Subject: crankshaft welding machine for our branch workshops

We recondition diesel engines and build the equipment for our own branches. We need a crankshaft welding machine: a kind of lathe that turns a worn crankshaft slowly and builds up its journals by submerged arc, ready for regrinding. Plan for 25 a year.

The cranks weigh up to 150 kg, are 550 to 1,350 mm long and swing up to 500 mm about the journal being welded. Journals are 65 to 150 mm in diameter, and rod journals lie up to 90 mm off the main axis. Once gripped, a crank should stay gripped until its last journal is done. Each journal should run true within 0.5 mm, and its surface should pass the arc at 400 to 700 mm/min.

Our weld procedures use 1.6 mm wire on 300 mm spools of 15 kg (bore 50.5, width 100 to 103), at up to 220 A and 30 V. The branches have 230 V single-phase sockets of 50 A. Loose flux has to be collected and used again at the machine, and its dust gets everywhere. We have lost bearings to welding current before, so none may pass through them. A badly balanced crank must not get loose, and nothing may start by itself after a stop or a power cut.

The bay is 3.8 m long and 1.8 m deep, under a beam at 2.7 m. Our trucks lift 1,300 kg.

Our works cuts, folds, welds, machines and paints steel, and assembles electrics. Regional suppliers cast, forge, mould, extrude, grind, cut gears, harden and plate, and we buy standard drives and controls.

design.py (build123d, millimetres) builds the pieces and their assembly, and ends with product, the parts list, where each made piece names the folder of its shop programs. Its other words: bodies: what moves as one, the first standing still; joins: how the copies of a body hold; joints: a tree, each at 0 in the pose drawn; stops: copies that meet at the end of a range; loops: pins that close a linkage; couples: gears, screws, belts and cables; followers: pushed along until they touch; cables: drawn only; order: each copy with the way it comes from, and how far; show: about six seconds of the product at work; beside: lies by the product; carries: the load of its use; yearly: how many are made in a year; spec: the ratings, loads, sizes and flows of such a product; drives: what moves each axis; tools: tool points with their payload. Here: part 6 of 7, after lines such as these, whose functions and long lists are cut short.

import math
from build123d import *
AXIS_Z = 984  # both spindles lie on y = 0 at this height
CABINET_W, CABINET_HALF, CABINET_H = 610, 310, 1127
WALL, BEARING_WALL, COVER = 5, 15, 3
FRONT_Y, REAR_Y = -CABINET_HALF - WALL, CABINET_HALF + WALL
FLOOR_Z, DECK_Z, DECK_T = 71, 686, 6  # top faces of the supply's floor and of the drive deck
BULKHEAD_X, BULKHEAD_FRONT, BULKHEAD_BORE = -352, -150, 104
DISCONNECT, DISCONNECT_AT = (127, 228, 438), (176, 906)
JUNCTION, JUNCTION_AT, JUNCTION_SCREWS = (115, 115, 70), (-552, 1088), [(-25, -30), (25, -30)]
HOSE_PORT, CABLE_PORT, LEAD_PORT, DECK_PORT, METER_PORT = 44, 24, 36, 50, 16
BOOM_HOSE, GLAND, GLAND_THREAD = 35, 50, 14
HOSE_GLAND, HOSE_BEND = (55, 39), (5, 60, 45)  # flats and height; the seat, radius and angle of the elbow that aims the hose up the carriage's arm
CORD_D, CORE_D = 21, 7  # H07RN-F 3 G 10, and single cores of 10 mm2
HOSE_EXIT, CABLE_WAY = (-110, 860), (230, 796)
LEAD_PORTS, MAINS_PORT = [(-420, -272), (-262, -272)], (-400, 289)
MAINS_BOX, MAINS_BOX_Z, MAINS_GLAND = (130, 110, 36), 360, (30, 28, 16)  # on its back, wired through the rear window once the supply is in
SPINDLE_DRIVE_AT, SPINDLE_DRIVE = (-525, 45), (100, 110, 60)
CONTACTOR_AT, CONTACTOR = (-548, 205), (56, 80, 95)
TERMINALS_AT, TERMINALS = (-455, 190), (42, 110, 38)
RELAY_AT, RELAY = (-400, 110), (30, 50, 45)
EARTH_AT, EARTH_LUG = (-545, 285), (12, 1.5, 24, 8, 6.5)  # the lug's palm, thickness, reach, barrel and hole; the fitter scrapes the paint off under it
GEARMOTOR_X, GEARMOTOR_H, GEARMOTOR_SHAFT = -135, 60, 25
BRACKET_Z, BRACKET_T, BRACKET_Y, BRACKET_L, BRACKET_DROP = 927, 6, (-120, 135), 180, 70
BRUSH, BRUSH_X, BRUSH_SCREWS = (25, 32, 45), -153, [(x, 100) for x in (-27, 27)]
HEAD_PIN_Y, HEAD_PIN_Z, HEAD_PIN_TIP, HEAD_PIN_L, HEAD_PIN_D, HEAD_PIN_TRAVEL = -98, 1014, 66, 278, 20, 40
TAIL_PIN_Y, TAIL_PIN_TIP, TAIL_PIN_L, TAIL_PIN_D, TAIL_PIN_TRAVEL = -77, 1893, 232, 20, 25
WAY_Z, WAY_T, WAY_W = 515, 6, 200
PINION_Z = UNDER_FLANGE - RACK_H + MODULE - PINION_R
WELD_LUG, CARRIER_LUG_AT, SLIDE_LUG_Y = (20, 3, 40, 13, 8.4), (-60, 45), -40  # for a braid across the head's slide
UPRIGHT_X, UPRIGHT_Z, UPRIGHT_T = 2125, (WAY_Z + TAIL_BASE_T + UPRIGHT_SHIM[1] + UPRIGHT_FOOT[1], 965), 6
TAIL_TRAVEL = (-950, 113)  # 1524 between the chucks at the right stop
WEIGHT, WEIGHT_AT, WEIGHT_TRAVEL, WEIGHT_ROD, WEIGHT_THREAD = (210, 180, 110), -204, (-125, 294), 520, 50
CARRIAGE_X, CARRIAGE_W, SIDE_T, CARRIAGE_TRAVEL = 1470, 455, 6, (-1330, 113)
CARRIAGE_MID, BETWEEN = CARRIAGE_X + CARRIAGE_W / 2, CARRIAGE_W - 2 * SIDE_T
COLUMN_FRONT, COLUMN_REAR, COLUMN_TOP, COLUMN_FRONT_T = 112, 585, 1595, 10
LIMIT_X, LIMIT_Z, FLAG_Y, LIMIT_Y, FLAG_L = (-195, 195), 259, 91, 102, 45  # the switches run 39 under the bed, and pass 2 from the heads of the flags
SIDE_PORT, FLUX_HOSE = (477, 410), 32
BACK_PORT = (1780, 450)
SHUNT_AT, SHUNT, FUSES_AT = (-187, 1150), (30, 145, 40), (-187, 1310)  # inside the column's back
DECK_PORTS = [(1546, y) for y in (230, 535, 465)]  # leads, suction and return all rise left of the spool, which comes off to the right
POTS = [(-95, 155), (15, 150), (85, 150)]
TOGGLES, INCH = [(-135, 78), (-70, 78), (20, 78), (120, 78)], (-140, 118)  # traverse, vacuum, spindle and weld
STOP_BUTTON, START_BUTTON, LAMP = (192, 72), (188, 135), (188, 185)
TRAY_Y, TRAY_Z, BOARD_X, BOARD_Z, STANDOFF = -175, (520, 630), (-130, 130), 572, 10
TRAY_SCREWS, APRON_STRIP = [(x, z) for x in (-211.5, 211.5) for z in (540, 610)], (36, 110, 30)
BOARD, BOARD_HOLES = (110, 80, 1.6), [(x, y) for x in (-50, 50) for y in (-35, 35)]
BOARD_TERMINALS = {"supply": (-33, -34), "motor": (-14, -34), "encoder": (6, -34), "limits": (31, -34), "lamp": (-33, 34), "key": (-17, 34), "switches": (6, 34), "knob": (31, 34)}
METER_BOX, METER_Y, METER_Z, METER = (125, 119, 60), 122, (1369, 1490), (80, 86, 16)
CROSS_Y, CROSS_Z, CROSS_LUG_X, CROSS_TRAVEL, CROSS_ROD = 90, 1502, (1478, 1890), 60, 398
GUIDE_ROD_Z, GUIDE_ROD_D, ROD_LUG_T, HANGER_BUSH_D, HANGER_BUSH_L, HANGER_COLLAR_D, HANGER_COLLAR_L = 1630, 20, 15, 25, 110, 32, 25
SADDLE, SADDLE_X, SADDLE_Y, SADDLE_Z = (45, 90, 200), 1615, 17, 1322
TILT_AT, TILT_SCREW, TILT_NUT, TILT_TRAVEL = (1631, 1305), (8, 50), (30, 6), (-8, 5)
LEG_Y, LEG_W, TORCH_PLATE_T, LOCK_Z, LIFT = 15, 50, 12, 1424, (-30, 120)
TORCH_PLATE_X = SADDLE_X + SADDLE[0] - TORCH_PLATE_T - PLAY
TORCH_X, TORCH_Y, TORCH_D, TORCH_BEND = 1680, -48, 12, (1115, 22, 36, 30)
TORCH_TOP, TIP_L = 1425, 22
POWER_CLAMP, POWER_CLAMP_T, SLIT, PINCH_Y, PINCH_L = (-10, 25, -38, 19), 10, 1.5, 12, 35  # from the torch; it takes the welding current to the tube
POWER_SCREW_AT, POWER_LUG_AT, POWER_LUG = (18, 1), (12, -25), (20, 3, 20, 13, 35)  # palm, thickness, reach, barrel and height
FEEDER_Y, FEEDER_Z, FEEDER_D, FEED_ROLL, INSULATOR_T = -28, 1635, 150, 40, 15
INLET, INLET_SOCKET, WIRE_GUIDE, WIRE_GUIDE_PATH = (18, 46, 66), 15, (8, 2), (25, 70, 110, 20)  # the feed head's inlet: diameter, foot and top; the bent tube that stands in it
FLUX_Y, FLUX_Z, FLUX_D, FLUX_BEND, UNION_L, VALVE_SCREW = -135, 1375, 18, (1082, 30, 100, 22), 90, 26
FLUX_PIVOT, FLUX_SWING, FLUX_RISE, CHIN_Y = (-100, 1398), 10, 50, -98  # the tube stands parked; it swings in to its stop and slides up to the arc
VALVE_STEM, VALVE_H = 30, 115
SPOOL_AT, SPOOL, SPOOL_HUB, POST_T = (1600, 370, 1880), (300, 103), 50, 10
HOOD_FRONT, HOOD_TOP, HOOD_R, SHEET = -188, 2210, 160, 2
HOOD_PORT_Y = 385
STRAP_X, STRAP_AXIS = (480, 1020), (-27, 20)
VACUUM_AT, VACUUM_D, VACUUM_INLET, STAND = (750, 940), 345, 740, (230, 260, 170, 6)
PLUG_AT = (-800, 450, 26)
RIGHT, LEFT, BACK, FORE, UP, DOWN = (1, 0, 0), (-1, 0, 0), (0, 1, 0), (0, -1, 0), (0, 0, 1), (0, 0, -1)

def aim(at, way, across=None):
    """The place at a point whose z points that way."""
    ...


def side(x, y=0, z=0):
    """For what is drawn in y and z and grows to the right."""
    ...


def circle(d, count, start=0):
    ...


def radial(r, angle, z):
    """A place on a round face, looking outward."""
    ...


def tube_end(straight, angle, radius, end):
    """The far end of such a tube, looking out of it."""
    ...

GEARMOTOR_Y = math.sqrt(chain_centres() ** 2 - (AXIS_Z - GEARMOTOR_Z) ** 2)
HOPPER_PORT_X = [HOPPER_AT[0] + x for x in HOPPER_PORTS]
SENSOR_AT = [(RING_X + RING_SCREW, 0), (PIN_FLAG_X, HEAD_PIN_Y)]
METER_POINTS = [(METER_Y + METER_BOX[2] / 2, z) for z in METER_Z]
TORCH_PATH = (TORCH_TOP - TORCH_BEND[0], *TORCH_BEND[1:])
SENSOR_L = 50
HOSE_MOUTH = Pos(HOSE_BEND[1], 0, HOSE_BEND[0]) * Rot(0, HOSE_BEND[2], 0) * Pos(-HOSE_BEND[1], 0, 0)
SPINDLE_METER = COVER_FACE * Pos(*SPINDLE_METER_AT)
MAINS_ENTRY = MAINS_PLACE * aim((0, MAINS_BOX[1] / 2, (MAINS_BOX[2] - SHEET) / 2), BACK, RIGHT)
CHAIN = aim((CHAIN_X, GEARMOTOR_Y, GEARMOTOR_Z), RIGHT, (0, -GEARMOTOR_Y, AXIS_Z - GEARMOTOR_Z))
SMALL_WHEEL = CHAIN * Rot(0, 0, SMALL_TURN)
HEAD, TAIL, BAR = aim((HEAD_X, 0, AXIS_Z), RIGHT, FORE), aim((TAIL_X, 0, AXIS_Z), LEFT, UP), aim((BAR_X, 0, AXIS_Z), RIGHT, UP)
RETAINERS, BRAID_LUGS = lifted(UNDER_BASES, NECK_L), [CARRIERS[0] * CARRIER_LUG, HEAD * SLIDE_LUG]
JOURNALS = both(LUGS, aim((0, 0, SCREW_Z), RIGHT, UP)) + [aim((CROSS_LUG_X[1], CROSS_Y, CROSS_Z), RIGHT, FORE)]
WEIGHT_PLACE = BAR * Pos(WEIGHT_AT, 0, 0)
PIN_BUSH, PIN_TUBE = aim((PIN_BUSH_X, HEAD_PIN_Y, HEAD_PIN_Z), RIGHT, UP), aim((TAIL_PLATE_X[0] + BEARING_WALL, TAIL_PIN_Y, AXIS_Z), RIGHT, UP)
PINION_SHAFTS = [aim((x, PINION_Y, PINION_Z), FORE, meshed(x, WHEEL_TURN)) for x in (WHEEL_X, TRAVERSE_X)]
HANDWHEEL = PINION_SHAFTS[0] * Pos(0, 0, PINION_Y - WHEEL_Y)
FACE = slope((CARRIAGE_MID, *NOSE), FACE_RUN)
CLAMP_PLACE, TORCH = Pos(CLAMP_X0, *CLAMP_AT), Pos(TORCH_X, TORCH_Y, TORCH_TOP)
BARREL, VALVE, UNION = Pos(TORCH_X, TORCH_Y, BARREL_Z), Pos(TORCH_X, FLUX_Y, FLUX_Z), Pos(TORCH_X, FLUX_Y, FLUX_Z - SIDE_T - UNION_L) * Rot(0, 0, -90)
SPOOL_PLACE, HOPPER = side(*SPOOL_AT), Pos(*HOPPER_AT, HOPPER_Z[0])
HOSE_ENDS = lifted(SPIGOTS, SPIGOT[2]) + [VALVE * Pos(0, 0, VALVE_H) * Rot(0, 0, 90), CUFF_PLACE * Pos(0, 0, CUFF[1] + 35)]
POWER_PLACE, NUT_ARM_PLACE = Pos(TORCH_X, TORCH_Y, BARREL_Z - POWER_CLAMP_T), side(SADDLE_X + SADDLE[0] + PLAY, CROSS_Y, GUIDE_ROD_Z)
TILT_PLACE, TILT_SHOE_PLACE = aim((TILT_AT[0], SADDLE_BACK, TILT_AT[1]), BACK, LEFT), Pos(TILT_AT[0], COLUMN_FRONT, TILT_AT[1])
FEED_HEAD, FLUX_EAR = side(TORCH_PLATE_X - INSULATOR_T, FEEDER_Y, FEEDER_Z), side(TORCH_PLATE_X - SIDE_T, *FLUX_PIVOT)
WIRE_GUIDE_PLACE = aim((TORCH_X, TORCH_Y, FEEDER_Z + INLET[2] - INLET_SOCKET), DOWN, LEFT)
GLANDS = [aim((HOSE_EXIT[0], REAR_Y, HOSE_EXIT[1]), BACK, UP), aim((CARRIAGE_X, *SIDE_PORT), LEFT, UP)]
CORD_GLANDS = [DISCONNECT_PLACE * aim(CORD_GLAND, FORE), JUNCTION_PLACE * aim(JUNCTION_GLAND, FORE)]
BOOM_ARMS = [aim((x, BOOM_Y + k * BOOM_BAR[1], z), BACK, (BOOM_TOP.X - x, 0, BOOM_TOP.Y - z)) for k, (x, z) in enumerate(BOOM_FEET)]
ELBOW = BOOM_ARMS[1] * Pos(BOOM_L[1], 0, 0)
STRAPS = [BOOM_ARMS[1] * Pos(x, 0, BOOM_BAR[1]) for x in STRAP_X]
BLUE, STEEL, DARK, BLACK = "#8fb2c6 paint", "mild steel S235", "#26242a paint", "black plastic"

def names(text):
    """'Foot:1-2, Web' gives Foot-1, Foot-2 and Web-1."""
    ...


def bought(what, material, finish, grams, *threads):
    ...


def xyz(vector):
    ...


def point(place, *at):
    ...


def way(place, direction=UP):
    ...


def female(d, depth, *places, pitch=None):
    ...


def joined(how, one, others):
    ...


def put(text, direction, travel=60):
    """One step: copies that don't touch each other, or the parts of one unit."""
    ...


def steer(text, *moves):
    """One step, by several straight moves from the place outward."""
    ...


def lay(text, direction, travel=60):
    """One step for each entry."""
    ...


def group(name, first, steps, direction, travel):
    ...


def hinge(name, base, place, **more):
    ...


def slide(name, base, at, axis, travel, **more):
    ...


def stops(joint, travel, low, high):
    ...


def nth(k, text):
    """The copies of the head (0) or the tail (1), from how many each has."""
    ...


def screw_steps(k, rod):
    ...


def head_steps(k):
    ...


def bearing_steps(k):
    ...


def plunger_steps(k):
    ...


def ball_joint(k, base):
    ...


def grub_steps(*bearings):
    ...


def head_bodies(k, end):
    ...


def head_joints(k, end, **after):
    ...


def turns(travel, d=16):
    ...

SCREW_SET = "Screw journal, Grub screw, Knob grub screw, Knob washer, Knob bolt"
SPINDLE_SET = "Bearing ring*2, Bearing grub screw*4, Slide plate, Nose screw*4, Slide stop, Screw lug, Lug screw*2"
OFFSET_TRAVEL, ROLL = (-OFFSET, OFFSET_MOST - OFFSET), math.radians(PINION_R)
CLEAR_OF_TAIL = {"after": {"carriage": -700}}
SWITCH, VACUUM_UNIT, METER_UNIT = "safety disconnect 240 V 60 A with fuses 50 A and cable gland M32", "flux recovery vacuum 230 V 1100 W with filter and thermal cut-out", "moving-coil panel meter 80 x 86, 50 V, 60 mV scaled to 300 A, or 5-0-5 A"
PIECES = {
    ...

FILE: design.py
    "Cable cleat": bought("cable cleat for 16 mm", "PA6", BLACK, 20, *female(4, 10, *[aim((0, y, 0), DOWN) for y in (-13, 13)])),
    **{f"{name} grommet": bought(f"push-in cable grommet for a hole of {d}", "rubber", "black rubber", d // 8)
       for name, d in (("Deck", LEAD_PORT), ("Mains", CABLE_PORT), ("Wall", CABLE_PORT), ("Hose", HOSE_PORT), ("Column", DECK_PORT), ("Hood", DECK_PORT), ("Meter", METER_PORT))},
    "Filler cap": bought("solid flanged bung 120 x 20, 70 Shore A", "rubber", "black rubber", 330),
    "Vacuum": bought(VACUUM_UNIT, "steel", BLUE, 16000),
    "Vacuum latch": bought(VACUUM_UNIT, "steel", "#3a3436 steel", 40),
    "Vacuum plate": bought(VACUUM_UNIT, "aluminium", DARK, 4),
    "Vacuum cuff": bought(VACUUM_UNIT, "PP", BLACK, 300),
    "Vacuum base": bought(VACUUM_UNIT, "steel", "#5a4238 paint", 3000),
}

BODIES = {
    "frame": [],
    "head spindle": names(nth(0, SPINDLE_SET) + ", Head spindle, Sleeve key, Slip ring, Slip ring screw, Slip ring set screw, Braid lug:2, Braid bolt:2, Wheel hub, Chain wheel, Chain wheel screw:1-3, Drive sleeve, Drive pin:1-3, Sleeve screw"),
    "gearmotor shaft": names("Gearmotor shaft, Small sprocket, Sprocket screw"),
    **{f"ball {k}": names(f"Plunger ball:{k}") for k in (1, 2)},
    "head pin": names("Head pin, Pin arm, Arm cross pin:1-2, Pin handle, Ball knob, Pin flag, Flag nut"),
    **head_bodies(0, "head"),
    "tailstock": names("Tail base, Upright shim:1-2, Upright foot, Upright washer:1-4, Upright bolt:1-4, Upright side:1-2, Upright end:1-2, Barrel, Pin plate, Bearing plate, Pin tube, Ball plunger:2, Tail apron, Wheel boss, Tail guide, Keeper, Keeper bolt:1-4, Clamp lever, "
                       "Tail gib, Tail gib screw:1-2, Jam nut:1-2, Serial plate, Flanged bush:1-2, Bearing shim:1-2, Bearing housing:3-4, Insulating bush:1-8, Bearing washer:1-8, Tail bearing bolt:1-8"),
    "handwheel": names("Wheel shaft, Pinion, Spring pin, Handwheel key, Handwheel, Handwheel screw, Crank handle"),
    "tail pin": names("Tail pin, Tail pin handle"),
    "tail spindle": names(nth(1, SPINDLE_SET) + ", Tail spindle, Weight key, Weight hub, Spindle end screw, Weight bar, Weight bar screw:1-4, Slide stop:3-4, Screw lug:3, Lug screw:5-6"),
    **head_bodies(1, "tail"),
    "weight": names("Counterweight, Weight gib:1-2, Weight gib screw:1-8, Gib adjuster:17-20, Tommy screw:2"),
    "weight screw": names("Weight screw, " + nth(2, f"Screw knob, {SCREW_SET}")),
    "carriage": names("Left side, Right side, Front roller wall, Rear roller wall, Guide lug:1-4, Cam follower:1-10, Roller spacer:1-4, Follower washer:1-6, Follower nut:1-10, Throat liner, Sump, Sump slope:1-2, Spigot:1-4, Hose end:1-4, Hose clip:1-4, Column front, Column back, Column top, "
                      "Rear duct, Duct screw:1-6, Carriage floor, Heel plate, Kick plate, Shelf, Spatter flap, Wiper:1-2, Wiper strip:1-2, Wiper screw:1-4, Traverse gearmotor, Traverse bolt:1-4, Flanged bush:3, Proximity switch:3-4, Sensor nut:3-4, "
                      "Board tray, Standoff:1-8, Speed board:1-2, Board screw:1-8, Apron strip, Face cleat:1-8, Apron face, Face screw:1-8, Control panel, Panel screw:1-4, Plate screw:1-8, Clinch nut:1-8, Potentiometer:1-3, Potentiometer nut:1-3, "
                      "Speed knob:1-3, Toggle switch:1-4, Inch switch, Start button, Pilot lamp, Switch nut:1-7, Stop button, Stop button nut, Meter box:1-2, Meter box screw:1-4, Meter cover:1-2, Lid screw:1-10, Meter:1-2, "
                      "Meter dial:1-2, Meter nut:1-4, Shunt, Meter fuses, Unit screw:1-6, Tie mount:1-3, Tie screw:1-3, Trough floor, Trough tab:1-2, Trough cheek:1-2, Trough end, Trough back, "
                      "Tail lug, Thrust lug, Thrust lug washer:1-2, Thrust lug screw:1-2, Rod lug:1-2, Guide rod, Guide rod screw:1-2, Spool post, Spool axle, Axle bolt, "
                      "Spool brake, Brake plate, Brake pin, Brake spring, Brake screw, Door handle, Handle screw:1-2, Hood left, Hood right, Hood wrapper, Hood cleat:1-2, Hood bolt:1-8, Hood door, Name plate, Cable cleat, Hopper side:1-3, Hopper back, "
                      "Hopper top, Hopper baffle, Hopper bottom, Filler cap, Short boss:1-2, Long boss:1-2, Hopper stay:1-4, Boom lug, Boom pivot:3, Hose grommet, Hose elbow, Gland nut:2, Column grommet:1-3, Hood grommet:1-2, Meter grommet:1-2"),
    # With the star knob tight; a turn back frees the shaft from the gearmotor, and the carriage is pushed by hand
    "traverse shaft": names("Traverse shaft, Pinion:2, Spring pin:2, Traverse output, Friction disc:1-2, Traverse key, Clutch plate, Clutch spring:1-2, Clutch tube, Clutch knob"),
    "cross slide": names("Hanger bush, Nut arm, Nut arm screw, Hanger circlip"),
    "torch tilt": names("Saddle, Hanger, Tilt lug, Saddle cover, Saddle screw:1-4, Tommy screw:3, Spring lug, Gas spring rod, Spring nut"),
    "tilt nuts": names("Tilt nut:1-2"),
    "tilt shoe": names("Tilt shoe, Shoe pin, Tilt screw, Jam nut:4"),
    "cross screw": names("Cross screw, Cross knob, " + nth(3, SCREW_SET)),
    "torch lift": names("Torch plate, Lift stop, Spring lug:2, Gas spring tube, Spring nut:2, Swing spring, Swing bolt, Jam nut:3, Torch clamp, Laminate washer:1-4, Clamp screw:1-2, Feeder insulator, Pad screw:1-2, "
                        "Feeder screw:1-2, Feed head, Wire guide, Grub screw:6, Power clamp, Power clamp screw, Pinch screw, Electrode lug, Electrode bolt"),
    "torch swivel": names("Torch barrel, Torch tube, Torch liner, Contact tip, Grub screw:5"),
    "flux swing": names("Valve ear, Valve shelf, Flux union, Flux thumb screw, Flux valve, Valve screw:1-2, Hose end:5, Hose clip:5"),
    "flux tube": names("Flux tube, Flux nozzle, Nozzle clip"),
    "wire feed": names("Feed roll"),
    "spool": names("Wire spool, Wire coil"),
    "flux valve": names("Flux valve plug"),
    "boom": names("Cabinet arm, Boom pivot:2"),
    "boom elbow": names("Carriage arm, Hose strap:1-2, Strap screw:1-2"),
}

# Screws that turn with a spindle or a lead screw, but for the clamps, and the boom's pivots go in with thread lock.
JOINS = [
    *joined("weld", "Right wall", "Front frame, Rear wall, Supply floor, Drive deck, Top rail:2, Foot:3-4, Gusset:1-2, Pin bush, Lower flange, Web:1-2, Upper flange"),
    *joined("weld", "Left wall", "Front frame, Rear wall, Supply floor, Drive deck, Top rail, Foot:1-2, Cord bar"),
    *joined("weld", "Rear wall", "Drive deck, Bulkhead, Boom post"), *joined("weld", "Drive deck", "Bulkhead, Front frame"), *joined("weld", "Brush bracket", "Pin lug"),
    *joined("weld", "Lower flange", "Web:1-2"), *joined("weld", "Upper flange", "Web:1-2, Way, Rack bar"),
    *[join for leg in (1, 2) for join in joined("weld", f"Pedestal leg:{leg}", "Pedestal foot, Pedestal web, Pedestal cap")],
    *joined("weld", "Tail base", "Tail apron, Tail guide"), *joined("weld", "Upright foot", "Upright side:1-2, Upright end:1-2"), *joined("weld", "Tail apron", "Wheel boss"), *joined("weld", "Pin plate", "Pin tube"),
    *joined("weld", "Upright side:1", "Upright end:1-2"), *joined("weld", "Upright side:2", "Upright end:1-2"), *joined("weld", "Barrel", "Upright side:1-2, Pin plate, Bearing plate"),
    *joined("weld", "Left side", "Front roller wall, Rear roller wall, Throat liner, Sump, Column front, Column back, Column top, Carriage floor, Heel plate, Kick plate, Shelf, Face cleat:1-2, Face cleat:5-6, Boom lug"),
    *joined("weld", "Right side", "Front roller wall, Rear roller wall, Throat liner, Sump, Column front, Column back, Column top, Carriage floor, Heel plate, Kick plate, Shelf, Face cleat:3-4, Face cleat:7-8, Spatter flap"),
    *joined("weld", "Front roller wall", "Guide lug:1-2"), *joined("weld", "Rear roller wall", "Guide lug:3-4"), *joined("weld", "Sump", "Spigot, Sump slope:1-2, Throat liner"), *joined("weld", "Throat liner", "Shelf"),
    *joined("weld", "Column front", "Tail lug"), *joined("weld", "Column top", "Rod lug:1-2, Spool post"), *joined("weld", "Saddle", "Hanger, Tilt lug"), *joined("weld", "Valve shelf", "Valve ear, Flux union"),
    *joined("weld", "Saddle cover", "Spring lug"), *joined("weld", "Torch plate", "Spring lug:2"), *joined("clamp", "Nut arm", "Hanger bush"), *joined("glue", "Brake plate", "Spool brake"), *joined("glue", "Upright side", "Serial plate"),
    *joined("weld", "Trough floor", "Trough cheek:1-2, Trough tab:1-2"), *joined("weld", "Trough cheek:1", "Trough end, Trough back"), *joined("weld", "Trough cheek:2", "Trough end, Trough back"), *joined("rests", "Trough floor", "Throat liner"),
    *joined("weld", "Hood left", "Hood wrapper, Hood cleat"), *joined("weld", "Hood right", "Hood wrapper, Hood cleat:2"), *joined("weld", "Hood wrapper", "Hopper stay:1-4"),
    *[join for k in (1, 2) for join in joined("weld", f"Hopper side:{k}", "Hopper side:3, Hopper back")],  # all of the hopper's and the sump's seams are continuous and airtight
    *joined("weld", "Hopper top", "Hopper side:1-3, Hopper back, Hopper baffle"), *joined("weld", "Hopper bottom", "Hopper side:1-3, Hopper back, Spigot:2"), *joined("weld", "Hopper back", "Spigot:3-4"),
    *joined("weld", "Hopper side:1", "Long boss:1-2"), *joined("weld", "Hopper side:2", "Short boss:1-2"), *joined("press", "Hopper top", "Filler cap"),
    *joined("press", "Drive deck", "Deck grommet:1-2, Mains grommet"), *joined("press", "Left wall", "Wall grommet"), *joined("press", "Rear wall", "Wall grommet:2"), *joined("press", "Hood wrapper", "Clinch nut:1-4, Hood grommet:1-2"), *joined("press", "Hood right", "Clinch nut:5-8"),
    *joined("press", "Left side", "Meter grommet:1-2"), *joined("press", "Column back", "Hose grommet"), *joined("press", "Column top", "Column grommet:1-3"),
    *[join for k in (1, 2, 3, 4) for join in joined("press", f"Spigot:{k}", f"Hose end:{k}")], *joined("press", "Flux valve", "Hose end:5"), *joined("press", "Vacuum cuff", "Hose end:6"), *joined("press", "Flux tube", "Flux nozzle"),
    *joined("press", "Pin bush", "Flanged bush:4"), *joined("press", "Pin lug", "Flanged bush:5"), *joined("press", "Spool axle", "Brake pin"), *joined("press", "Tilt shoe", "Shoe pin"), *joined("press", "Pin arm", "Arm cross pin:1-2"),
    *joined("press", "Drive sleeve", "Drive pin:1-3"), *joined("press", "Tail pin", "Tail pin handle"), *joined("press", "Wheel boss", "Flanged bush:1-2"), *joined("press", "Front roller wall", "Flanged bush:3"),
    *[join for k in (1, 2) for pair in (("Chuck base", "Index bush"), ("Friction ring", "Trim arm"), ("Pinion", "Spring pin")) for join in joined("press", *[f"{name}:{k}" for name in pair])],
    *[join for k in (1, 2, 3) for join in joined("press", f"Potentiometer:{k}", f"Speed knob:{k}")],
]

JOINTS = [
    hinge("head spindle", "frame", HEAD),
    hinge("gearmotor shaft", "frame", CHAIN),
    slide("head pin", "frame", PIN_BUSH.position, RIGHT, (0, HEAD_PIN_TRAVEL), holds_by=names("Plunger ball, Head pin")),
    *head_joints(0, "head"),
    slide("carriage", "frame", (CARRIAGE_MID, 0, WAY_Z), RIGHT, CARRIAGE_TRAVEL, after={"handwheel": TAIL_TRAVEL[1] / ROLL}),
    hinge("traverse shaft", "carriage", PINION_SHAFTS[1]),
    hinge("boom", "frame", BOOM_ARMS[0], range=[-36, 4]),
    hinge("boom elbow", "boom", ELBOW, range=[-8, 72]),
    slide("tailstock", "frame", (UPRIGHT_X, 0, WAY_Z), RIGHT, TAIL_TRAVEL, holds_by=names("Tail gib, Upper flange"), after={"carriage": CARRIAGE_TRAVEL[0]}),
    hinge("handwheel", "tailstock", PINION_SHAFTS[0], range=[t / ROLL for t in TAIL_TRAVEL], after={"carriage": CARRIAGE_TRAVEL[0]}),
    hinge("tail spindle", "tailstock", BAR, holds_by="load", **CLEAR_OF_TAIL),
    slide("tail pin", "tailstock", PIN_TUBE.position, LEFT, (0, TAIL_PIN_TRAVEL), holds_by=names("Plunger ball:2, Tail pin")),
    *[ball_joint(k, base) for k, base in enumerate(("frame", "tailstock"))],
    *head_joints(1, "tail", **CLEAR_OF_TAIL),
    slide("weight", "tail spindle", WEIGHT_PLACE.position, UP, WEIGHT_TRAVEL, holds_by=names("Tommy screw:2, Weight bar")),
    hinge("weight screw", "tail spindle", JOURNALS[2], range=turns(WEIGHT_TRAVEL)),
    slide("cross slide", "carriage", (SADDLE_X, CROSS_Y, GUIDE_ROD_Z), RIGHT, (-CROSS_TRAVEL, CROSS_TRAVEL), **CLEAR_OF_TAIL),
    hinge("cross screw", "carriage", JOURNALS[3], range=turns((-CROSS_TRAVEL, CROSS_TRAVEL)), **CLEAR_OF_TAIL),
    hinge("torch tilt", "cross slide", side(SADDLE_X, CROSS_Y, GUIDE_ROD_Z), range=[-1, 1.5], **CLEAR_OF_TAIL),
    hinge("tilt nuts", "torch tilt", TILT_PLACE, range=turns(TILT_TRAVEL, TILT_SCREW[0]), holds_by=names("Tilt nut:2, Tilt lug"), **CLEAR_OF_TAIL),
    slide("tilt shoe", "torch tilt", TILT_PLACE.position, BACK, TILT_TRAVEL, **CLEAR_OF_TAIL),
    slide("torch lift", "torch tilt", (TORCH_PLATE_X, LEG_Y, LOCK_Z), UP, LIFT, holds_by=names("Tommy screw:3, Torch plate"), **CLEAR_OF_TAIL),
    hinge("torch swivel", "torch lift", TORCH, holds_by=names("Power clamp, Torch tube"), **CLEAR_OF_TAIL),
    hinge("wire feed", "torch lift", side(TORCH_X, FEEDER_Y, FEEDER_Z)),
    hinge("spool", "carriage", SPOOL_PLACE, holds_by=names("Spool brake, Wire spool")),
    hinge("flux swing", "torch lift", FLUX_EAR, range=[0, FLUX_SWING], holds_by=names("Swing spring, Valve ear"), **CLEAR_OF_TAIL),
    slide("flux tube", "flux swing", UNION.position, UP, (FLUX_RISE - UNION_L - 2, FLUX_RISE), holds_by=names("Flux thumb screw, Flux tube"), comes_out=True, **CLEAR_OF_TAIL),
    hinge("flux valve", "flux swing", VALVE * side(0, 0, VALVE_STEM), range=[-90, 0], holds_by=names("Flux valve, Flux valve plug")),
]

STOPS = [
    *stops("carriage", CARRIAGE_TRAVEL, "Left side, Bump stop", "Right side, Bump stop:2"),
    *stops("tailstock", TAIL_TRAVEL, "Keeper, Tailstock stop", "Keeper, Tailstock stop:2"),
    *stops("head offset", OFFSET_TRAVEL, "Carrier, Slide stop", "Carrier, Screw lug"),
    *stops("tail offset", OFFSET_TRAVEL, "Carrier:2, Slide stop:2", "Carrier:2, Screw lug:2"),
    *stops("weight", WEIGHT_TRAVEL, "Counterweight, Slide stop:3", "Counterweight, Slide stop:4"),
    *stops("cross slide", (-CROSS_TRAVEL, CROSS_TRAVEL), "Hanger bush, Rod lug", "Hanger bush, Rod lug:2"),
    *stops("torch lift", LIFT, "Lift stop, Saddle cover", "Lift stop, Saddle cover"),
    *stops("head pin", (0, HEAD_PIN_TRAVEL), "Pin handle, Front cover", "Pin handle, Front cover"),
    *stops("tail pin", (0, TAIL_PIN_TRAVEL), "Tail pin, Pin plate", "Tail pin handle, Pin tube"),
    *stops("flux swing", (0, FLUX_SWING), "Valve shelf, Torch plate", "Valve shelf, Torch plate"),
    *stops("tilt shoe", TILT_TRAVEL, "Jam nut:4, Tilt nut", "Tilt screw, Tilt nut:2"),
    {"joint": "flux tube", "at": FLUX_RISE, "between": names("Flux tube, Valve shelf")},
]

FACE_OUT, FACE_IN = way(FACE), way(FACE, DOWN)
# Each weldment is painted before anything is fitted to it. The cabinet is anchored by its feet, and the bed lies on a trestle until the pedestal is under it.
CABINET_STEPS = [
    {"put": names("Right wall")}, *put("Rear wall", BACK), *lay("Supply floor, Drive deck, Left wall, Foot:1-2, Cord bar", LEFT), *put("Bulkhead", UP, 450), *put("Top rail:1-2", UP), *put("Front frame", FORE),
    *put("Boom post", BACK), *lay("Pin bush, Foot:3-4, Lower flange, Gusset:1-2", RIGHT, 90), *lay("Web:1-2, Upper flange, Way", UP), *lay("Rack bar, Rack, Rack screw:1-6", FORE), *put("Flanged bush:4", RIGHT, 20),
]
DRIVE_STEPS = [
    *put("Deck grommet:1-2, Mains grommet", UP, 15), *put("Wall grommet", RIGHT, 15), *put("Wall grommet:2", FORE, 15), *put("Hose gland", BACK, 20), *steer("Gland nut", (0, -30, 0), (0, 0, 350)),
    *lay("Control supply, Spindle drive, Contactor, Terminal strip, Vacuum relay", UP, 100), *put("Deck screw:5-12", UP, 20), *put("Deck screw:1-4", DOWN, 20), *lay("Earth lug, Earth bolt", UP, 20),
    *put("Disconnect, Disconnect lever, Disconnect gland", LEFT), *put("Box screw:1-4", RIGHT), *put("Junction box, Junction gland", BACK), *put("Box screw:5-6", FORE, 20),
    *put("Spindle gearmotor, Gearmotor shaft", UP, 450), *steer("Nut plate", (0, 0, -40), (0, -500, 0)), *put("Gearmotor bolt:1-4", UP, 30), *put("Small sprocket", LEFT), *put("Sprocket screw", way(SMALL_WHEEL, BACK), 15),
    *group("bracket", "Brush bracket", put("Pin lug", UP) + put("Flanged bush:5", RIGHT, 20), LEFT, 60), *steer("Bracket bolt:1-2", (-220, 0, 0), (0, 0, 300)), *put("Proximity switch", UP, 70), *steer("Sensor nut", (0, 0, -46), (0, -160, 0), (0, 0, 300)),
    *bearing_steps(0), *put("Slip ring", UP, 200),
    *put("Wheel hub", UP, 280), *steer("Chain wheel", (-20, 0, 0), (0, 0, 280)), *put("Head spindle", RIGHT, 500), *put("Sleeve key", FORE, 20),
    *group("drive sleeve", "Drive sleeve", put("Drive pin:1-3", RIGHT), LEFT, 190), *put("Chain wheel screw:1-3", LEFT, 190), *bearing_steps(1), *grub_steps(0, 1), *put("Slip ring screw, Sleeve screw", UP, 35), *put("Slip ring set screw", BACK, 25), {"put": names("Chain"), "in_place": "opened"},
    *put("Brush foot, Brush holder, Brush", BACK), *put("Brush screw:1-2", UP, 20), *group("pin arm", "Pin arm", put("Pin handle", FORE, 40) + put("Arm cross pin:2", UP, 40), FORE, 260),
    *put("Head pin", RIGHT, 300), *put("Arm cross pin", UP, 40), *put("Pin flag", DOWN, 30), *put("Flag nut", UP, 15), *steer("Proximity switch:2", (0, 0, -40), (0, -60, 0), (0, 0, 300)), *steer("Sensor nut:2", (0, 0, -20), (20, -60, 0), (0, 0, 300)),
    *plunger_steps(0), *head_steps(0), *lay("Braid lug:1-2, Braid bolt:1-2", BACK, 25),
    *put("Welding supply, Supply face, Supply filter, Supply grille, Supply wheel, Supply dial, Supply knob, Supply meter:1-2, Supply terminal:1-4, Supply mains box, Supply gland", FORE, 650), *steer("Supply bolt:1-2", (0, 0, 60), (0, 100, 0)),
]
BY_BED_WINDOW, BY_HAND_HOLE = (-480, 0, 0), (480, 0, 0)
CARRIAGE_BENCH = [
    *lay("Front roller wall, Rear roller wall", RIGHT), *put("Guide lug:1-4", UP), *put("Throat liner", RIGHT), *group("sump", "Sump", put("Sump slope:1-2", UP) + put("Spigot", BACK), RIGHT, 60),
    *lay("Column front, Column back, Carriage floor, Heel plate, Kick plate, Right side, Spatter flap", RIGHT), *put("Face cleat:1-8", FORE),
    *lay("Column top, Shelf, Rod lug:1-2, Spool post", UP), *put("Tail lug", FORE), *put("Boom lug", LEFT),
    *steer("Roller spacer:1-2", (0, 50, 0), (0, 0, -100), BY_BED_WINDOW), *steer("Roller spacer:3-4", (0, -50, 0), (0, 0, -100), BY_BED_WINDOW),
    *steer("Cam follower:1-2", (0, 50, 0), (0, 0, -100), BY_BED_WINDOW), *steer("Cam follower:3-4", (0, -50, 0), (0, 0, -100), BY_BED_WINDOW), *steer("Cam follower:5-6", (0, 50, 0), BY_BED_WINDOW),
    *steer("Cam follower:7-8", (0, 0, -34), (0, 70, 0), BY_BED_WINDOW), *steer("Cam follower:9-10", (0, 0, -34), (0, -70, 0), BY_BED_WINDOW), *steer("Proximity switch:3-4", (0, -80, 0), BY_BED_WINDOW),
    *steer("Follower washer:1-2", (0, -40, 0), (0, 0, 100), (0, -200, 0)), *steer("Follower nut:5-6", (0, -40, 0), (0, 0, 100), (0, -200, 0)), *put("Follower nut:1-2, Flanged bush:3", FORE, 25),
    *steer("Follower washer:3-4", (0, 0, 30), (0, -250, 0)), *steer("Follower nut:7-8", (0, 0, 30), (0, -250, 0)),
    *steer("Follower washer:5-6", (0, 0, 30), (0, 80, 0), BY_HAND_HOLE), *steer("Follower nut:9-10", (0, 0, 30), (0, 80, 0), BY_HAND_HOLE), *steer("Follower nut:3-4", (0, 80, 0), BY_HAND_HOLE),
    *steer("Sensor nut:3-4", (0, 80, 0), (0, 0, 200), BY_HAND_HOLE),
]
APRON_BENCH = [
    *put("Control panel", FACE_OUT), *put("Panel screw:1-4", FACE_OUT), *put("Potentiometer:1-3, Toggle switch:1-4, Inch switch", FACE_IN), *put("Potentiometer nut:1-3, Switch nut:1-5, Start button, Pilot lamp, Stop button", FACE_OUT),
    *put("Speed knob:1-3", FACE_OUT), *put("Switch nut:6-7, Stop button nut", FACE_IN),
]
CARRIAGE_STEPS = [
    *group("carriage", "Left side", CARRIAGE_BENCH, RIGHT, 900),
    *group("pedestal", "Pedestal foot", lay("Pedestal leg:1-2, Pedestal web, Pedestal cap, Levelling nut:1-2, Levelling bolt:1-2", UP), RIGHT, 300), *put("Pedestal bolt:1-4", UP, 30),
    *lay("Wiper, Wiper strip, Wiper screw:1-2", LEFT, 20), *lay("Wiper:2, Wiper strip:2, Wiper screw:3-4", RIGHT, 20),
    *steer("Pinion:2", (0, 0, -20), (-320, 0, 0)), *put("Traverse shaft", FORE, 280), *steer("Spring pin:2", Vector(way(PINION_SHAFTS[1], LEFT)) * 45, (-300, 0, 0)), *put("Friction disc", FORE, 230),
    *put("Traverse gearmotor, Traverse output", FORE, 240), *put("Traverse bolt:1-4", FORE, 25), *put("Friction disc:2", FORE, 150), *steer("Traverse key", Vector(way(PINION_SHAFTS[1], RIGHT)) * 15, (0, -150, 0)),
    *lay("Clutch plate, Clutch spring:1, Clutch spring:2, Clutch tube", FORE, 150), *steer("Tie mount:1-2", (40, 0, 0), (0, -150, 0)), *steer("Tie mount:3", (100, 0, 0), (0, 300, 0)), *put("Tie screw:1-3", LEFT, 20),
    *group("tray", "Board tray", lay("Standoff:1-8, Speed board:1-2, Board screw:1-8, Apron strip, Unit screw:5-6", FORE, 15), FORE, 180), *put("Face screw:5-8", FORE, 15),
    {"group": "apron", "steps": [{"put": names("Apron face")}, *APRON_BENCH]}, {"put": ["@apron"], "path": [[0, -70, 0], [0, -110, -25]]}, *put("Face screw:1-4", FACE_OUT, 15), *put("Clutch knob", FORE),
    *steer("Shunt, Meter fuses", (0, -20, 0), (120, 0, 0), (0, 120, 0)), *steer("Unit screw:1-4", (0, -60, 0), (120, 0, 0), (0, 120, 0)),
    *put("Hose grommet", BACK, 20), *put("Hose elbow", LEFT, 20), *steer("Gland nut:2", (150, 0, 0), (0, 0, 350), (0, 250, 0)), *steer("Hose end, Hose clip", (0, 330, 0), (0, 0, 150), (0, 300, 0)),
    *put("Column grommet:1-3", UP, 15), *put("Meter grommet:1-2", RIGHT, 15), *put("Meter box:1-2", LEFT), *steer("Meter box screw:1-4", (100, 0, 0), (0, 500, 0)),
    *[step for k in (0, 1) for step in group(f"meter {k + 1}", nth(k, "Meter cover"), put(nth(k, "Meter, Meter dial"), FORE) + put(nth(k, "Meter nut*2"), BACK), FORE, 60)], *put("Lid screw:1-8", FORE, 20),
    {"group": "trough", "steps": [{"put": names("Trough floor")}, *put("Trough cheek", LEFT), *put("Trough end, Trough back", RIGHT), *put("Trough cheek:2", RIGHT), *put("Trough tab:1-2", DOWN)]},
    {"put": ["@trough"], "path": [[0, 0, 12], [-480, 0, 0]]},
]
TORCH_STEPS = [
    *lay("Thrust lug, Thrust lug washer:1-2, Thrust lug screw:1-2", FORE), *put("Screw journal:4", LEFT, 50),
    *group("saddle", "Saddle", put("Hanger", UP) + put("Tilt lug", BACK) + put("Hanger bush", LEFT, 90) + lay("Nut arm, Hanger circlip", RIGHT) + put("Nut arm screw", FORE, 35), FORE, 100),
    *put("Guide rod", LEFT, 280), *put("Guide rod screw:1-2", UP, 20), *put("Cross screw", LEFT, 420), *group("shoe", "Tilt shoe", put("Shoe pin", UP, 20), DOWN, 40), *lay("Jam nut:4, Tilt nut:1-2", DOWN, 40), *put("Tilt screw", FORE),
    *put("Grub screw:4", FORE, 10), *lay("Cross knob, Knob washer:4, Knob bolt:4", RIGHT), *put("Knob grub screw:4", FORE, 12),
    *group("torch plate", "Torch plate", put("Spring lug:2", RIGHT), RIGHT, 60), *group("saddle cover", "Saddle cover", put("Spring lug", RIGHT), RIGHT, 70), *lay("Saddle screw:1-4, Lift stop", RIGHT, 70),
    *put("Gas spring tube, Gas spring rod", FORE, 200), *put("Spring nut", DOWN, 15), *put("Spring nut:2", UP, 15), *lay("Torch clamp, Laminate washer:1-2, Clamp screw:1-2", RIGHT, 70), *put("Tommy screw:3", LEFT),
    *lay("Power clamp, Power clamp screw, Electrode lug, Electrode bolt", UP, 30), *put("Torch barrel", UP), *put("Torch tube", DOWN, 100), *put("Grub screw:5", RIGHT, 10), *put("Torch liner", UP, 510), *put("Feed head, Feed roll", UP, 180), *put("Feeder insulator", UP, 180),
    *lay("Laminate washer:3-4, Feeder screw:1-2, Pad screw:1-2", RIGHT, 35), *put("Contact tip", way(tube_end(*TORCH_PATH)), 15), *put("Pinch screw", RIGHT, 40), *put("Wire guide", UP, 20), *put("Grub screw:6", RIGHT, 10),
    *group("valve shelf", "Valve shelf", put("Valve ear", UP) + put("Flux union", DOWN), FORE, 100), *lay("Swing spring, Swing bolt", LEFT, 30), *put("Jam nut:3", RIGHT, 15), *put("Flux valve, Flux valve plug", FORE), *put("Valve screw:1-2", UP, 15),
    *put("Hose end:5, Hose clip:5", UP, 40), *group("flux tube", "Flux tube", put("Flux nozzle, Nozzle clip", DOWN, 40), DOWN, 80), *put("Flux thumb screw", FORE, 20),
    *lay("Spool axle, Brake pin", RIGHT), *put("Axle bolt", LEFT, 40), *put("Wire spool, Wire coil", RIGHT, 115), *group("spool brake", "Brake plate", put("Spool brake", LEFT), RIGHT, 30), *lay("Brake spring, Brake screw", RIGHT),
    *group("hood", "Hood left", lay("Hood wrapper, Hood cleat:1-2, Hood right", RIGHT) + put("Hopper stay:1-4", UP) + steer("Clinch nut:1-4", (0, 30, 0), (0, 0, -420)) + steer("Clinch nut:5-8", (-60, 0, 0), (0, 0, -480))
           + steer("Cable cleat", (60, 0, 0), (0, 0, -340)) + put("Lid screw:9-10", LEFT) + lay("Name plate, Plate screw:1-4", FORE), UP, 480),
    *steer("Hood bolt:1-4", (0, 0, 100), (500, 0, 0)), *put("Hood grommet:1-2", UP, 15),
    *group("hopper", "Hopper top", lay("Hopper baffle, Hopper side:1, Hopper side:2, Hopper side:3, Hopper back, Hopper bottom, Spigot:2", DOWN) + put("Spigot:3-4", BACK) + put("Short boss:1-2", LEFT) + put("Long boss:1-2", RIGHT)
           + put("Hose end:2, Hose clip:2", DOWN, 40) + put("Hose end:3, Hose clip:3", BACK, 40) + put("Hose end:4, Hose clip:4", BACK, 40), UP, 320),
    *put("Hood bolt:5-6", LEFT, 20), *put("Hood bolt:7-8", RIGHT, 20), *put("Filler cap", UP),
]
UPRIGHT_BENCH = [*put("Upright end:1-2", UP), *put("Upright side", FORE), *put("Upright side:2", BACK), *put("Barrel", UP), *put("Pin plate", LEFT), *put("Bearing plate", RIGHT), *lay("Pin tube, Serial plate", FORE)]
TAILSTOCK_BENCH = [
    *lay("Tail apron, Tail guide", DOWN), *lay("Wheel boss, Flanged bush:2", FORE, 70), *lay("Keeper, Keeper bolt:1-4", DOWN), *put("Tail gib", BACK, 20), *lay("Tail gib screw:1-2, Jam nut:1-2", FORE, 30),
    *put("Flanged bush", BACK, 20), *put("Upright shim:1-2", UP, 20), *group("upright", "Upright foot", UPRIGHT_BENCH, UP, 60), *lay("Upright washer:1-4, Upright bolt:1-4", UP, 40), *bearing_steps(2), *bearing_steps(3), *put("Tail spindle", LEFT, 500), *grub_steps(2, 3),
    *put("Tail pin", LEFT, 200), *put("Tail pin handle", DOWN, 20), *plunger_steps(1), *head_steps(1),
    *put("Weight key", UP, 20), *lay("Weight hub, Weight bar, Weight bar screw:1-4, Spindle end screw, Slide stop:3", RIGHT),
    *group("counterweight", "Counterweight", lay("Weight gib:1-2, Weight gib screw:1-8", LEFT, 70) + put("Gib adjuster:17-18", FORE, 25) + put("Gib adjuster:19-20", BACK, 25), UP, 580), *put("Slide stop:4", RIGHT, 25), *screw_steps(2, "Weight screw"), *put("Tommy screw:2", FORE, 40),
]

CLOSING_STEPS = [
    *group("tailstock", "Tail base", TAILSTOCK_BENCH, RIGHT, 700), *put("Clamp lever", FORE, 30), *steer("Pinion", (0, 0, -20), (260, 0, 0)), *put("Wheel shaft", FORE, 120),
    *steer("Spring pin", Vector(way(PINION_SHAFTS[0], RIGHT)) * 45, (200, 0, 0)), *put("Handwheel key", way(HANDWHEEL, RIGHT), 15), *lay("Handwheel, Crank handle", FORE), *put("Handwheel screw", way(HANDWHEEL * radial(0, 45, 0)), 25),
    *steer("Tailstock stop:1-2", (0, 0, -40), (0, 200, 0)), *lay("Limit flag nut:1-2, Limit flag:1-2", DOWN, 30), *put("Bump stop:1-2", UP, 20),
    *lay("Cabinet arm, Boom pivot", BACK, 30), *steer("Carriage arm", (0, 5, 0), (-120, 0, 0)), *lay("Boom pivot:2-3, Hose strap:1-2, Strap screw:1-2, Rear duct, Duct screw:1-6", BACK, 30),
    *group("door", "Hood door", put("Door handle", RIGHT) + put("Handle screw:1-2", LEFT), RIGHT, 20), *put("Plate screw:5-8", RIGHT, 20),
    *group("front cover", "Front cover", put("Meter:3, Meter dial:3", FORE) + put("Meter nut:5-6", BACK), FORE, 200), *lay("Cover screw:1-7, Badge, Badge screw:1-2, Ball knob", FORE, 200),
    *lay("Top cover, Top screw:1-4, Vacuum stand", UP, 30), *put("Vacuum base, Vacuum, Vacuum latch:1-3, Vacuum plate, Vacuum cuff", UP), *put("Hose end:6, Hose clip:6", RIGHT, 40), *steer("Vacuum bolt:1-2", (0, 0, 25), (-200, 0, 0)), *steer("Vacuum bolt:3-4", (0, 0, 25), (200, 0, 0)), *put("Mains plug", UP),
]


def cable(d, finish, *legs):
    """Each leg is a body and its points; a point may end in its direction, or else the cable runs smoothly through it."""
    marks = [(body, Vector(p[:3]), p[3:]) for body, *points in legs for p in points]
    near = lambda k: marks[min(max(k, 0), len(marks) - 1)][1]
    heading = lambda k: Vector(marks[k][2][0]) if marks[k][2] else (near(k + 1) - near(k)).normalized() + (near(k) - near(k - 1)).normalized() if 0 < k < len(marks) - 1 else near(k + 1) - near(k - 1)
    return {"d": d, "finish": finish, "through": [[body, xyz(at), xyz(heading(k).normalized())] for k, (body, at, _) in enumerate(marks)]}


def wire(d, *points):
    return cable(d, RUBBER, ("frame", *points))


def loom(d, *points):
    return cable(d, RUBBER, ("carriage", *points))


def mouth(board, name):
    """Where a wire enters a terminal, from the board's nearer edge."""
    x, z = BOARD_TERMINALS[name]
    return board + x, BOARD_Y - 5, BOARD_Z + z + math.copysign(5, z), DOWN if z > 0 else UP


def leaving(end):
    return (*end[:3], xyz(-Vector(end[3])))


def pole(x, edge):
    """Where a wire enters the apron's strip, by its upper (1) or lower (-1) edge."""
    return CARRIAGE_MID + x, TRAY_Y - COVER - 18, BOARD_Z + edge * APRON_STRIP[0] / 2, (0, 0, -edge)


def panel_wire(at, depth, end):
    """From a part of the apron to a terminal, in front of the boards."""
    start = leaving(behind(at, depth))
    return loom(4, start, ((start[0] + end[0]) / 2, WIRING_Y, end[2] - 20 * end[3][2]), end)


def behind(at, depth):
    """The end of a wire on a part of the apron."""
    return (*point(FACE, *at, -depth), FACE_OUT)


def out_of(place, z=0):
    return (*point(place, 0, 0, z), way(place))


def into(place, z=0):
    return (*point(place, 0, 0, z), way(place, DOWN))


def core(y, z):
    """The way of a cable from the boom hose's end through the elbow into the carriage."""
    return [into(GLANDS[1] * place * Pos(z, y, 0)) for place in (HOSE_MOUTH, Pos(0, 0, HOSE_BEND[0]), Pos(0, 0, -GLAND_THREAD))]


RUBBER, HOSE = "black rubber", "#3a322e rubber"
TERMINAL_Z, BOARD_Y, WIRING_Y = DECK_Z + TERMINALS[2], TRAY_Y - COVER - STANDOFF - BOARD[2], TRAY_Y - 43
TRAVERSE_BOARD, FEED_BOARD = (CARRIAGE_MID + x for x in BOARD_X)
PORT_IN, HOSE_IN = CARRIAGE_X + SIDE_T, GLANDS[1] * HOSE_MOUTH
SHUNT_X, SHUNT_Y, FUSES_Y = CARRIAGE_MID + SHUNT_AT[0], COLUMN_REAR - WALL - SHUNT[2], COLUMN_REAR - WALL - RELAY[2]
LEADS_X, LEADS_Y = DECK_PORTS[0]
EARTH = "#7fa32a rubber"
IN_WIRE_GUIDE = [into(WIRE_GUIDE_PLACE * tube_end(WIRE_GUIDE_PATH[0], share * WIRE_GUIDE_PATH[1], WIRE_GUIDE_PATH[2], end)) for share, end in ((1, WIRE_GUIDE_PATH[3]), (1, 0), (0.5, 0), (0, 0))]

# 230 V 50 A: plug, cord 3 G 10, disconnect with 50 A fuses, contactor, terminal strip and the box on the welding supply's back, all in 10 mm2. From fuses on the strip: the spindle drive, and the vacuum by its relay and the junction box.
# The control supply is fed from ahead of the contactor, through a fuse on the strip. The earth runs with each mains cable to the stud on the strip, and from there to its own bolt in the deck.
# At most 32 V and 250 A from the welding supply, in 50 mm2. The electrode lead goes through the boom hose and the shunt to the power clamp on the torch tube.
# The work lead goes to the brush; from there by slip ring, spindle, slide plate, braid, carrier, chuck base and turntable, whose faces are bare where they meet. The tail's bearings are insulated.
# The ammeter reads the shunt, the voltmeter reads from the shunt to a core that comes from the work terminal; all three leads from the shunt are fused at 1 A.
# 180 V 4 A from the spindle drive to the spindle motor (2.6 A), by the ammeter on the front cover, and to its brake, which closes without current. The middle knob and the third switch set it; the turn pulse and the head pin's switch go to it by the strip.
# While that pin is in, the spindle drive only creeps, with the current for 160 N m: enough to take the load off the pin.
# 24 V 8 A from the control supply. The control cable (18 cores of 0.75 mm2, doubled for the drives) joins the cabinet's strip to the apron's strip, where each of its cores has a pole.
# The start button pulls in the contactor, which holds itself through its first auxiliary contact and one contact of the stop button.
# The speed boards (fused 5 A) get their 24 V through its second auxiliary contact and the stop button's other one: after a stop or a power cut nothing moves until Start is pressed.
# Board 1 governs the traverse motor (1 A) by its encoder, with the left knob, the first switch (left, off, right) and an input for each travel limit (PNP, normally closed).
# Board 2 governs the feed motor (3.5 A) by its encoder, with the right knob. Its top speed is set and sealed where 20 mm of free wire draws 220 A. The inch switch runs the wire down or up, cold; the fourth switch feeds it, lights the lamp and keys the welding supply by the board's relay.
# The second switch works the vacuum's relay, in series with a contact of the fourth that is closed only while no weld is on.
# Flux falls from the hopper to the arc and on into the sump. Between passes, with the valve shut, the vacuum draws on the hopper and lifts it back.
CABLES = [
    wire(CORD_D, (*PLUG_AT, (1, -0.5, 0)), (-700, 400, 50), (-665, 345, 260), (-690, 255, 520), into(CORD_GLANDS[0])),
    *[wire(CORE_D, (-CABINET_W, DISCONNECT_AT[0] + y, DISCONNECT_AT[1] - 2.5, RIGHT), (-596, DISCONNECT_AT[0] + y, DISCONNECT_AT[1] - 2.5, RIGHT), (-548, 190 + 2 * y, DECK_Z + CONTACTOR[2], DOWN)) for y in (-4, 4)],
    cable(CORE_D, EARTH, ("frame", (-CABINET_W, DISCONNECT_AT[0], DISCONNECT_AT[1] + 4.5, RIGHT), (-590, DISCONNECT_AT[0], DISCONNECT_AT[1] + 4.5, RIGHT), (-490, 200, 850), (-469, 222, TERMINAL_Z, DOWN))),
    *[wire(d, (CONTACTOR_AT[0] + CONTACTOR[0] / 2, y, DECK_Z + 24, RIGHT), (TERMINALS_AT[0] - TERMINALS[0] / 2, y, DECK_Z + 24, RIGHT)) for d, y in ((CORE_D, 200), (CORE_D, 212), (7, 230), (7, 180))],  # load, control supply, coil and contacts
    cable(CORE_D, EARTH, ("frame", (EARTH_AT[0] + EARTH_LUG[2], EARTH_AT[1], DECK_Z + EARTH_LUG[3] / 2, RIGHT), (-494, 285, 725, UP), (-482, 265, 770), (-469, 240, TERMINAL_Z, DOWN))),
    *[cable(CORE_D, finish, ("frame", (-458, 232 + y, TERMINAL_Z, UP), (-429, 258 + y, 780), (MAINS_PORT[0] + a, MAINS_PORT[1] + b, DECK_Z + 20, DOWN), (MAINS_PORT[0] + a, MAINS_PORT[1] + b, DECK_Z - 20, DOWN),
                             (*point(MAINS_ENTRY, -a, -b, MAINS_GLAND[1] + 20), DOWN), (*point(MAINS_ENTRY, -a, -b, 0), DOWN))) for y, (a, b), finish in zip((-8, 0, 8), circle(8.2, 3, -90), (RUBBER, RUBBER, EARTH))],
    *[wire(d, (TERMINALS_AT[0] + TERMINALS[0] / 2, y, DECK_Z + 24, RIGHT), (RELAY_AT[0] + x, RELAY_AT[1] + RELAY[1] / 2, DECK_Z + 24, FORE)) for d, x, y in ((7, 7, 175), (4, -7, 160))],  # the relay's contact and coil
    wire(9, (*RELAY_AT, DECK_Z + RELAY[2], UP), (-450, 130, 900), (-520, 220, 1040), (JUNCTION_AT[0], CABINET_HALF - 10, JUNCTION_AT[1], BACK), (JUNCTION_AT[0], REAR_Y, JUNCTION_AT[1], BACK)),
    wire(9, out_of(CORD_GLANDS[1]), (-545, 390, 300), (-400, 520, 6, (1, 0.5, 0)), (380, 860, 6, (1, 0.4, 0)), (540, 925, 120), (665, VACUUM_AT[1], 210, RIGHT)),
    wire(7, (-465, 150, TERMINAL_Z, UP), (-480, 115, 790), (-505, 80, DECK_Z + SPINDLE_DRIVE[2], DOWN)),
    wire(7, (-465, 170, TERMINAL_Z, UP), (-510, 130, 820), (-545, -20, 800), (-545, -60, DECK_Z + 16, DOWN)),
    wire(7, (-500, -60, DECK_Z + 16, UP), (-480, 0, 790), (-452, 110, 790), (-447, 160, TERMINAL_Z, DOWN)),
    wire(7, (-455, 140, TERMINAL_Z, UP), (-465, 95, 775), (-490, 50, DECK_Z + SPINDLE_DRIVE[2], DOWN)),  # the spindle drive's inputs
    wire(6, (*point(SPINDLE_METER, 0, 0, -30), BACK), (-500, -150, 880), (-515, 20, DECK_Z + SPINDLE_DRIVE[2], DOWN)),  # the spindle motor's ammeter
    wire(8, (-475, 20, 715, RIGHT), (-420, -90, 715), (-346, -190, 730), (-250, -165, 780), (-181, -150, 791, RIGHT)),
    wire(6, (-475, 5, 705, RIGHT), (-430, -100, 703), (-346, -205, 715), (-250, -195, 765), (GEARMOTOR_X - 38, GEARMOTOR_Y - 282, 791, RIGHT)),  # brake
    wire(4.5, (*SENSOR_AT[0], BRACKET_Z + 2 - SENSOR_L, DOWN), (-205, -50, 855), (-346, -160, 800), (-430, -40, 770), (-440, 110, 765), (-440, 142, TERMINAL_Z, DOWN)),
    wire(4.5, (*SENSOR_AT[1], BRACKET_Z + 29 - SENSOR_L, DOWN), (-130, -135, 872), (-346, -160, 815), (-420, -40, 785), (-430, 130, 780), (-440, 180, TERMINAL_Z, DOWN)),
    wire(16, (-112, -256, 362, (0, -0.4, -1)), (-140, -292, 280), (-205, -294, 236), (-266, -292, 290), (-275, -286, 450), (*LEAD_PORTS[1], DECK_Z - 20, UP), (*LEAD_PORTS[1], DECK_Z + 20, UP),
         (-215, -235, 850), (-135, -120, 893), (-130, 110, 893), (-140, 220, 935), (BRUSH_X, 165, AXIS_Z, FORE), (BRUSH_X, 112, AXIS_Z, FORE)),
    cable(10, "copper", ("head offset", (*point(BRAID_LUGS[0], WELD_LUG[2], 0, WELD_LUG[3] / 2), way(BRAID_LUGS[0], RIGHT))),
          ("head spindle", (*point(HEAD, -130, 70, 52), way(HEAD, LEFT)), (*point(HEAD, -200, 80, 48), way(HEAD, LEFT)), (*point(BRAID_LUGS[1], WELD_LUG[2] + 35, 8, 12), way(BRAID_LUGS[1], LEFT)), (*point(BRAID_LUGS[1], WELD_LUG[2], 0, WELD_LUG[3] / 2), way(BRAID_LUGS[1], LEFT)))),
    wire(16, (-498, -256, 390, (-1, 0, 1)), (-540, -268, 490), (-500, -285, 590), (-425, -270, DECK_Z - 12, UP), (-425, -270, DECK_Z + 20, UP), (-405, -200, 850), (-410, 100, 850), (-400, 205, 815),
         (BULKHEAD_X, CABLE_WAY[0], CABLE_WAY[1] + 10, RIGHT), (-200, 215, 835), (HOSE_EXIT[0] - 8, CABINET_HALF - 20, HOSE_EXIT[1], BACK), (HOSE_EXIT[0] - 8, REAR_Y, HOSE_EXIT[1], BACK)),
    wire(8, (-422, -256, 364, (0, -0.5, -1)), (-424, -290, 288), (-465, -290, 227), (-530, -290, 250), (-524, -290, 329), (-461, -290, 457), (-408, -285, 600), (-410, -276, DECK_Z - 12, UP), (-410, -276, DECK_Z + 20, UP),
         (-380, -220, 770), (-378, 100, 765), (-415, 185, 755), (-440, 200, TERMINAL_Z, DOWN)),
    wire(12, (-443, 212, TERMINAL_Z, UP), (-405, 212, 775), (BULKHEAD_X, CABLE_WAY[0], CABLE_WAY[1] - 20, RIGHT), (-170, 205, 800), (HOSE_EXIT[0] + 10, CABINET_HALF - 20, HOSE_EXIT[1], BACK), (HOSE_EXIT[0] + 10, REAR_Y, HOSE_EXIT[1], BACK)),
    cable(BOOM_HOSE, HOSE, ("frame", out_of(GLANDS[0]), out_of(GLANDS[0], 45), (-70, 460, 730), (30, 475, 500)), ("boom", (150, 475, 455), (300, 470, 505), (415, 465, 650), (470, 465, 830), (490, 465, 1030), (550, 465, 1175)),
          ("boom elbow", (670, 465, 1232), *[(*point(strap, 0, *STRAP_AXIS), way(strap, LEFT)) for strap in reversed(STRAPS)], (1290, 515, 580)), ("carriage", into(HOSE_IN, HOSE_GLAND[1]), into(HOSE_IN))),
    loom(16, *core(0, 8), (1548, 477, 500, UP), (SHUNT_X + 5, 455, 1000, UP), (SHUNT_X, SHUNT_Y, SHUNT_AT[1] - 55, BACK)),
    cable(16, RUBBER, ("carriage", (SHUNT_X, SHUNT_Y, SHUNT_AT[1] + 55, FORE), (1520, 380, 1280), (LEADS_X - 7, LEADS_Y, COLUMN_TOP - 40, UP), (LEADS_X - 7, LEADS_Y, COLUMN_TOP + 20, UP), (1505, 200, 1790), (1484, 60, 1882, FORE), (1484, -40, 1882, FORE),
                       (1530, -140, 1900), (1640, -120, 1900)), ("torch lift", (1722, -76, 1740, DOWN), (1722, -76, 1560, DOWN), (*point(POWER_PLACE, POWER_LUG_AT[0] + POWER_LUG[2], POWER_LUG_AT[1], POWER_CLAMP_T + POWER_LUG[4]), DOWN))),
    loom(5, (SHUNT_X + 10, SHUNT_Y, SHUNT_AT[1] + 68, FORE), (SHUNT_X + 10, SHUNT_Y - 40, 1255, UP), (SHUNT_X + 10, FUSES_Y, FUSES_AT[1] - 15, BACK)),
    *[loom(5, (SHUNT_X - 6 * k, FUSES_Y, FUSES_AT[1] + 15 * k, FORE), (1515, 330, z - 20), (1520, 220, z), (PORT_IN + 10, y, z, LEFT), (CARRIAGE_X - 60, y, z, LEFT)) for k, (y, z) in enumerate(METER_POINTS)],
    loom(3, *core(10, -5), (1510, 500, 470, UP), (1488, 430, 1000, UP), (1495, 378, 1320), (1510, 220, METER_Z[1] - 10), (PORT_IN + 10, METER_POINTS[1][0], METER_Z[1] - 4, LEFT), (CARRIAGE_X - 60, METER_POINTS[1][0], METER_Z[1] - 4, LEFT)),
    loom(12, *core(-5, -8), (1550, 410, 330), (1530, 200, 215), (1510, -100, 205), (1500, -225, 290), (1520, -235, 430), (1610, -232, 490, RIGHT), pole(-25, -1)),
    *[loom(5, leaving(pole(45 * hand, -1)), (x, -212, 505, (hand, 0, 0)), mouth(board, "supply")) for board, hand, x in ((TRAVERSE_BOARD, -1, 1595), (FEED_BOARD, 1, 1768))],
    *[loom(d, leaving(mouth(TRAVERSE_BOARD, name)), (TRAVERSE_BOARD + BOARD_TERMINALS[name][0], -171, PINION_Z + 31, DOWN)) for d, name in ((6, "motor"), (4, "encoder"))],
    *[cable(d, RUBBER, ("carriage", leaving(mouth(FEED_BOARD, name)), (1825 + k, -195, 280), (1825 + k, -100, 205), (1815 + k, 230, 215), (1660 + k, 440, 420), (1590 + k, 420, 1150), (LEADS_X + 10, LEADS_Y + k - 5, COLUMN_TOP - 30, UP),
                        (LEADS_X + 10, LEADS_Y + k - 5, COLUMN_TOP + 20, UP), (1545 + k, 200, 1950), (1560 + k, 90, 2060)), ("torch lift", (1583 + k, 0, 1980), (1588 + k, -3, FEEDER_Z + 250, DOWN))) for d, name, k in ((7, "motor", 0), (4, "encoder", 10))],
    *[loom(4.5, (CARRIAGE_MID + x, LIMIT_Y + SENSOR_L, LIMIT_Z, BACK), (CARRIAGE_MID + 0.9 * x, 185, 235, DOWN), (CARRIAGE_MID + 0.8 * x, 130, 210, FORE), (CARRIAGE_MID + 0.8 * x, -150, 210, FORE), (CARRIAGE_MID + 0.7 * x, -232, 320, UP),
           (TRAVERSE_BOARD + 35 + x / 40, -222, 470), mouth(TRAVERSE_BOARD + x / 40, "limits")) for x in LIMIT_X],
    loom(2, leaving(mouth(FEED_BOARD - 7.5, "limits")), (FEED_BOARD + BOARD_TERMINALS["limits"][0], BOARD_Y - 5, BOARD_Z - 50, RIGHT), mouth(FEED_BOARD + 7.5, "limits")),  # the link
    loom(4, leaving(mouth(FEED_BOARD, "key")), (1790, -205, 634, LEFT), pole(50, 1)),
    *[panel_wire(at, depth, end) for at, depth, end in (
        (POTS[0], 12, mouth(TRAVERSE_BOARD, "knob")), (POTS[1], 12, pole(5, 1)), (POTS[2], 12, mouth(FEED_BOARD, "knob")), (TOGGLES[0], 24, mouth(TRAVERSE_BOARD, "switches")), (TOGGLES[1], 24, pole(-10, -1)),
        (TOGGLES[2], 24, pole(5, -1)), (TOGGLES[3], 24, mouth(FEED_BOARD - 5, "switches")), (TOGGLES[3], 24, pole(20, -1)), (INCH, 24, mouth(FEED_BOARD + 5, "switches")), (STOP_BUTTON, 47, pole(33, -1)),
        (START_BUTTON, 28, pole(30, 1)), (LAMP, 28, mouth(FEED_BOARD, "lamp")))],
    # 1.8 m of this hose lie outside the carriage, in a loop that reaches both ends of its travel
    cable(FLUX_HOSE, HOSE, ("frame", out_of(HOSE_ENDS[5]), (1280, 800, 745), (1360, 720, 560), (1410, 705, 200), (1570, 705, FLUX_HOSE / 2 + 1, RIGHT)),
          ("carriage", (1770, 735, 230), (BACK_PORT[0], COLUMN_REAR + 15, BACK_PORT[1], FORE), (BACK_PORT[0], COLUMN_REAR - 20, BACK_PORT[1], FORE), (1730, 450, 570), (1620, 490, 850), (1565, 525, 1250), (*DECK_PORTS[1], COLUMN_TOP - 40, UP), (*DECK_PORTS[1], COLUMN_TOP + 20, UP),
           (1538, 495, 1900), (1535, 420, 2100), (HOPPER_PORT_X[0], HOOD_PORT_Y, HOOD_TOP, UP), into(HOSE_ENDS[2]))),
    cable(FLUX_HOSE, HOSE, ("carriage", out_of(HOSE_ENDS[0]), (1680, 300, 615), (1640, 410, 850), (1570, 460, 1250), (*DECK_PORTS[2], COLUMN_TOP - 40, UP), (*DECK_PORTS[2], COLUMN_TOP + 20, UP),
                     (1550, 440, 1930), (1578, 395, 2100), (HOPPER_PORT_X[1], HOOD_PORT_Y, HOOD_TOP, UP), into(HOSE_ENDS[3]))),
    cable(FLUX_HOSE, "#2c2c3a rubber", ("carriage", out_of(HOSE_ENDS[1]), (1700, 0, 1960)), ("torch lift", (1712, -128, 1790)), ("flux swing", into(HOSE_ENDS[4], 110), into(HOSE_ENDS[4]))),
    cable(1.6, "copper", ("carriage", (1690, SPOOL_AT[1], SPOOL_AT[2] + SPOOL[0] / 2 - 14, FORE), (1688, 300, 1997)), ("torch lift", *IN_WIRE_GUIDE, (TORCH_X, TORCH_Y, TORCH_TOP, DOWN)),
          ("torch swivel", (TORCH_X, TORCH_Y, TORCH_BEND[0], DOWN), *[(*point(TORCH * tube_end(*TORCH_PATH), 0, 0, z), way(tube_end(*TORCH_PATH))) for z in (-TORCH_BEND[3], TIP_L + 10)])),
]
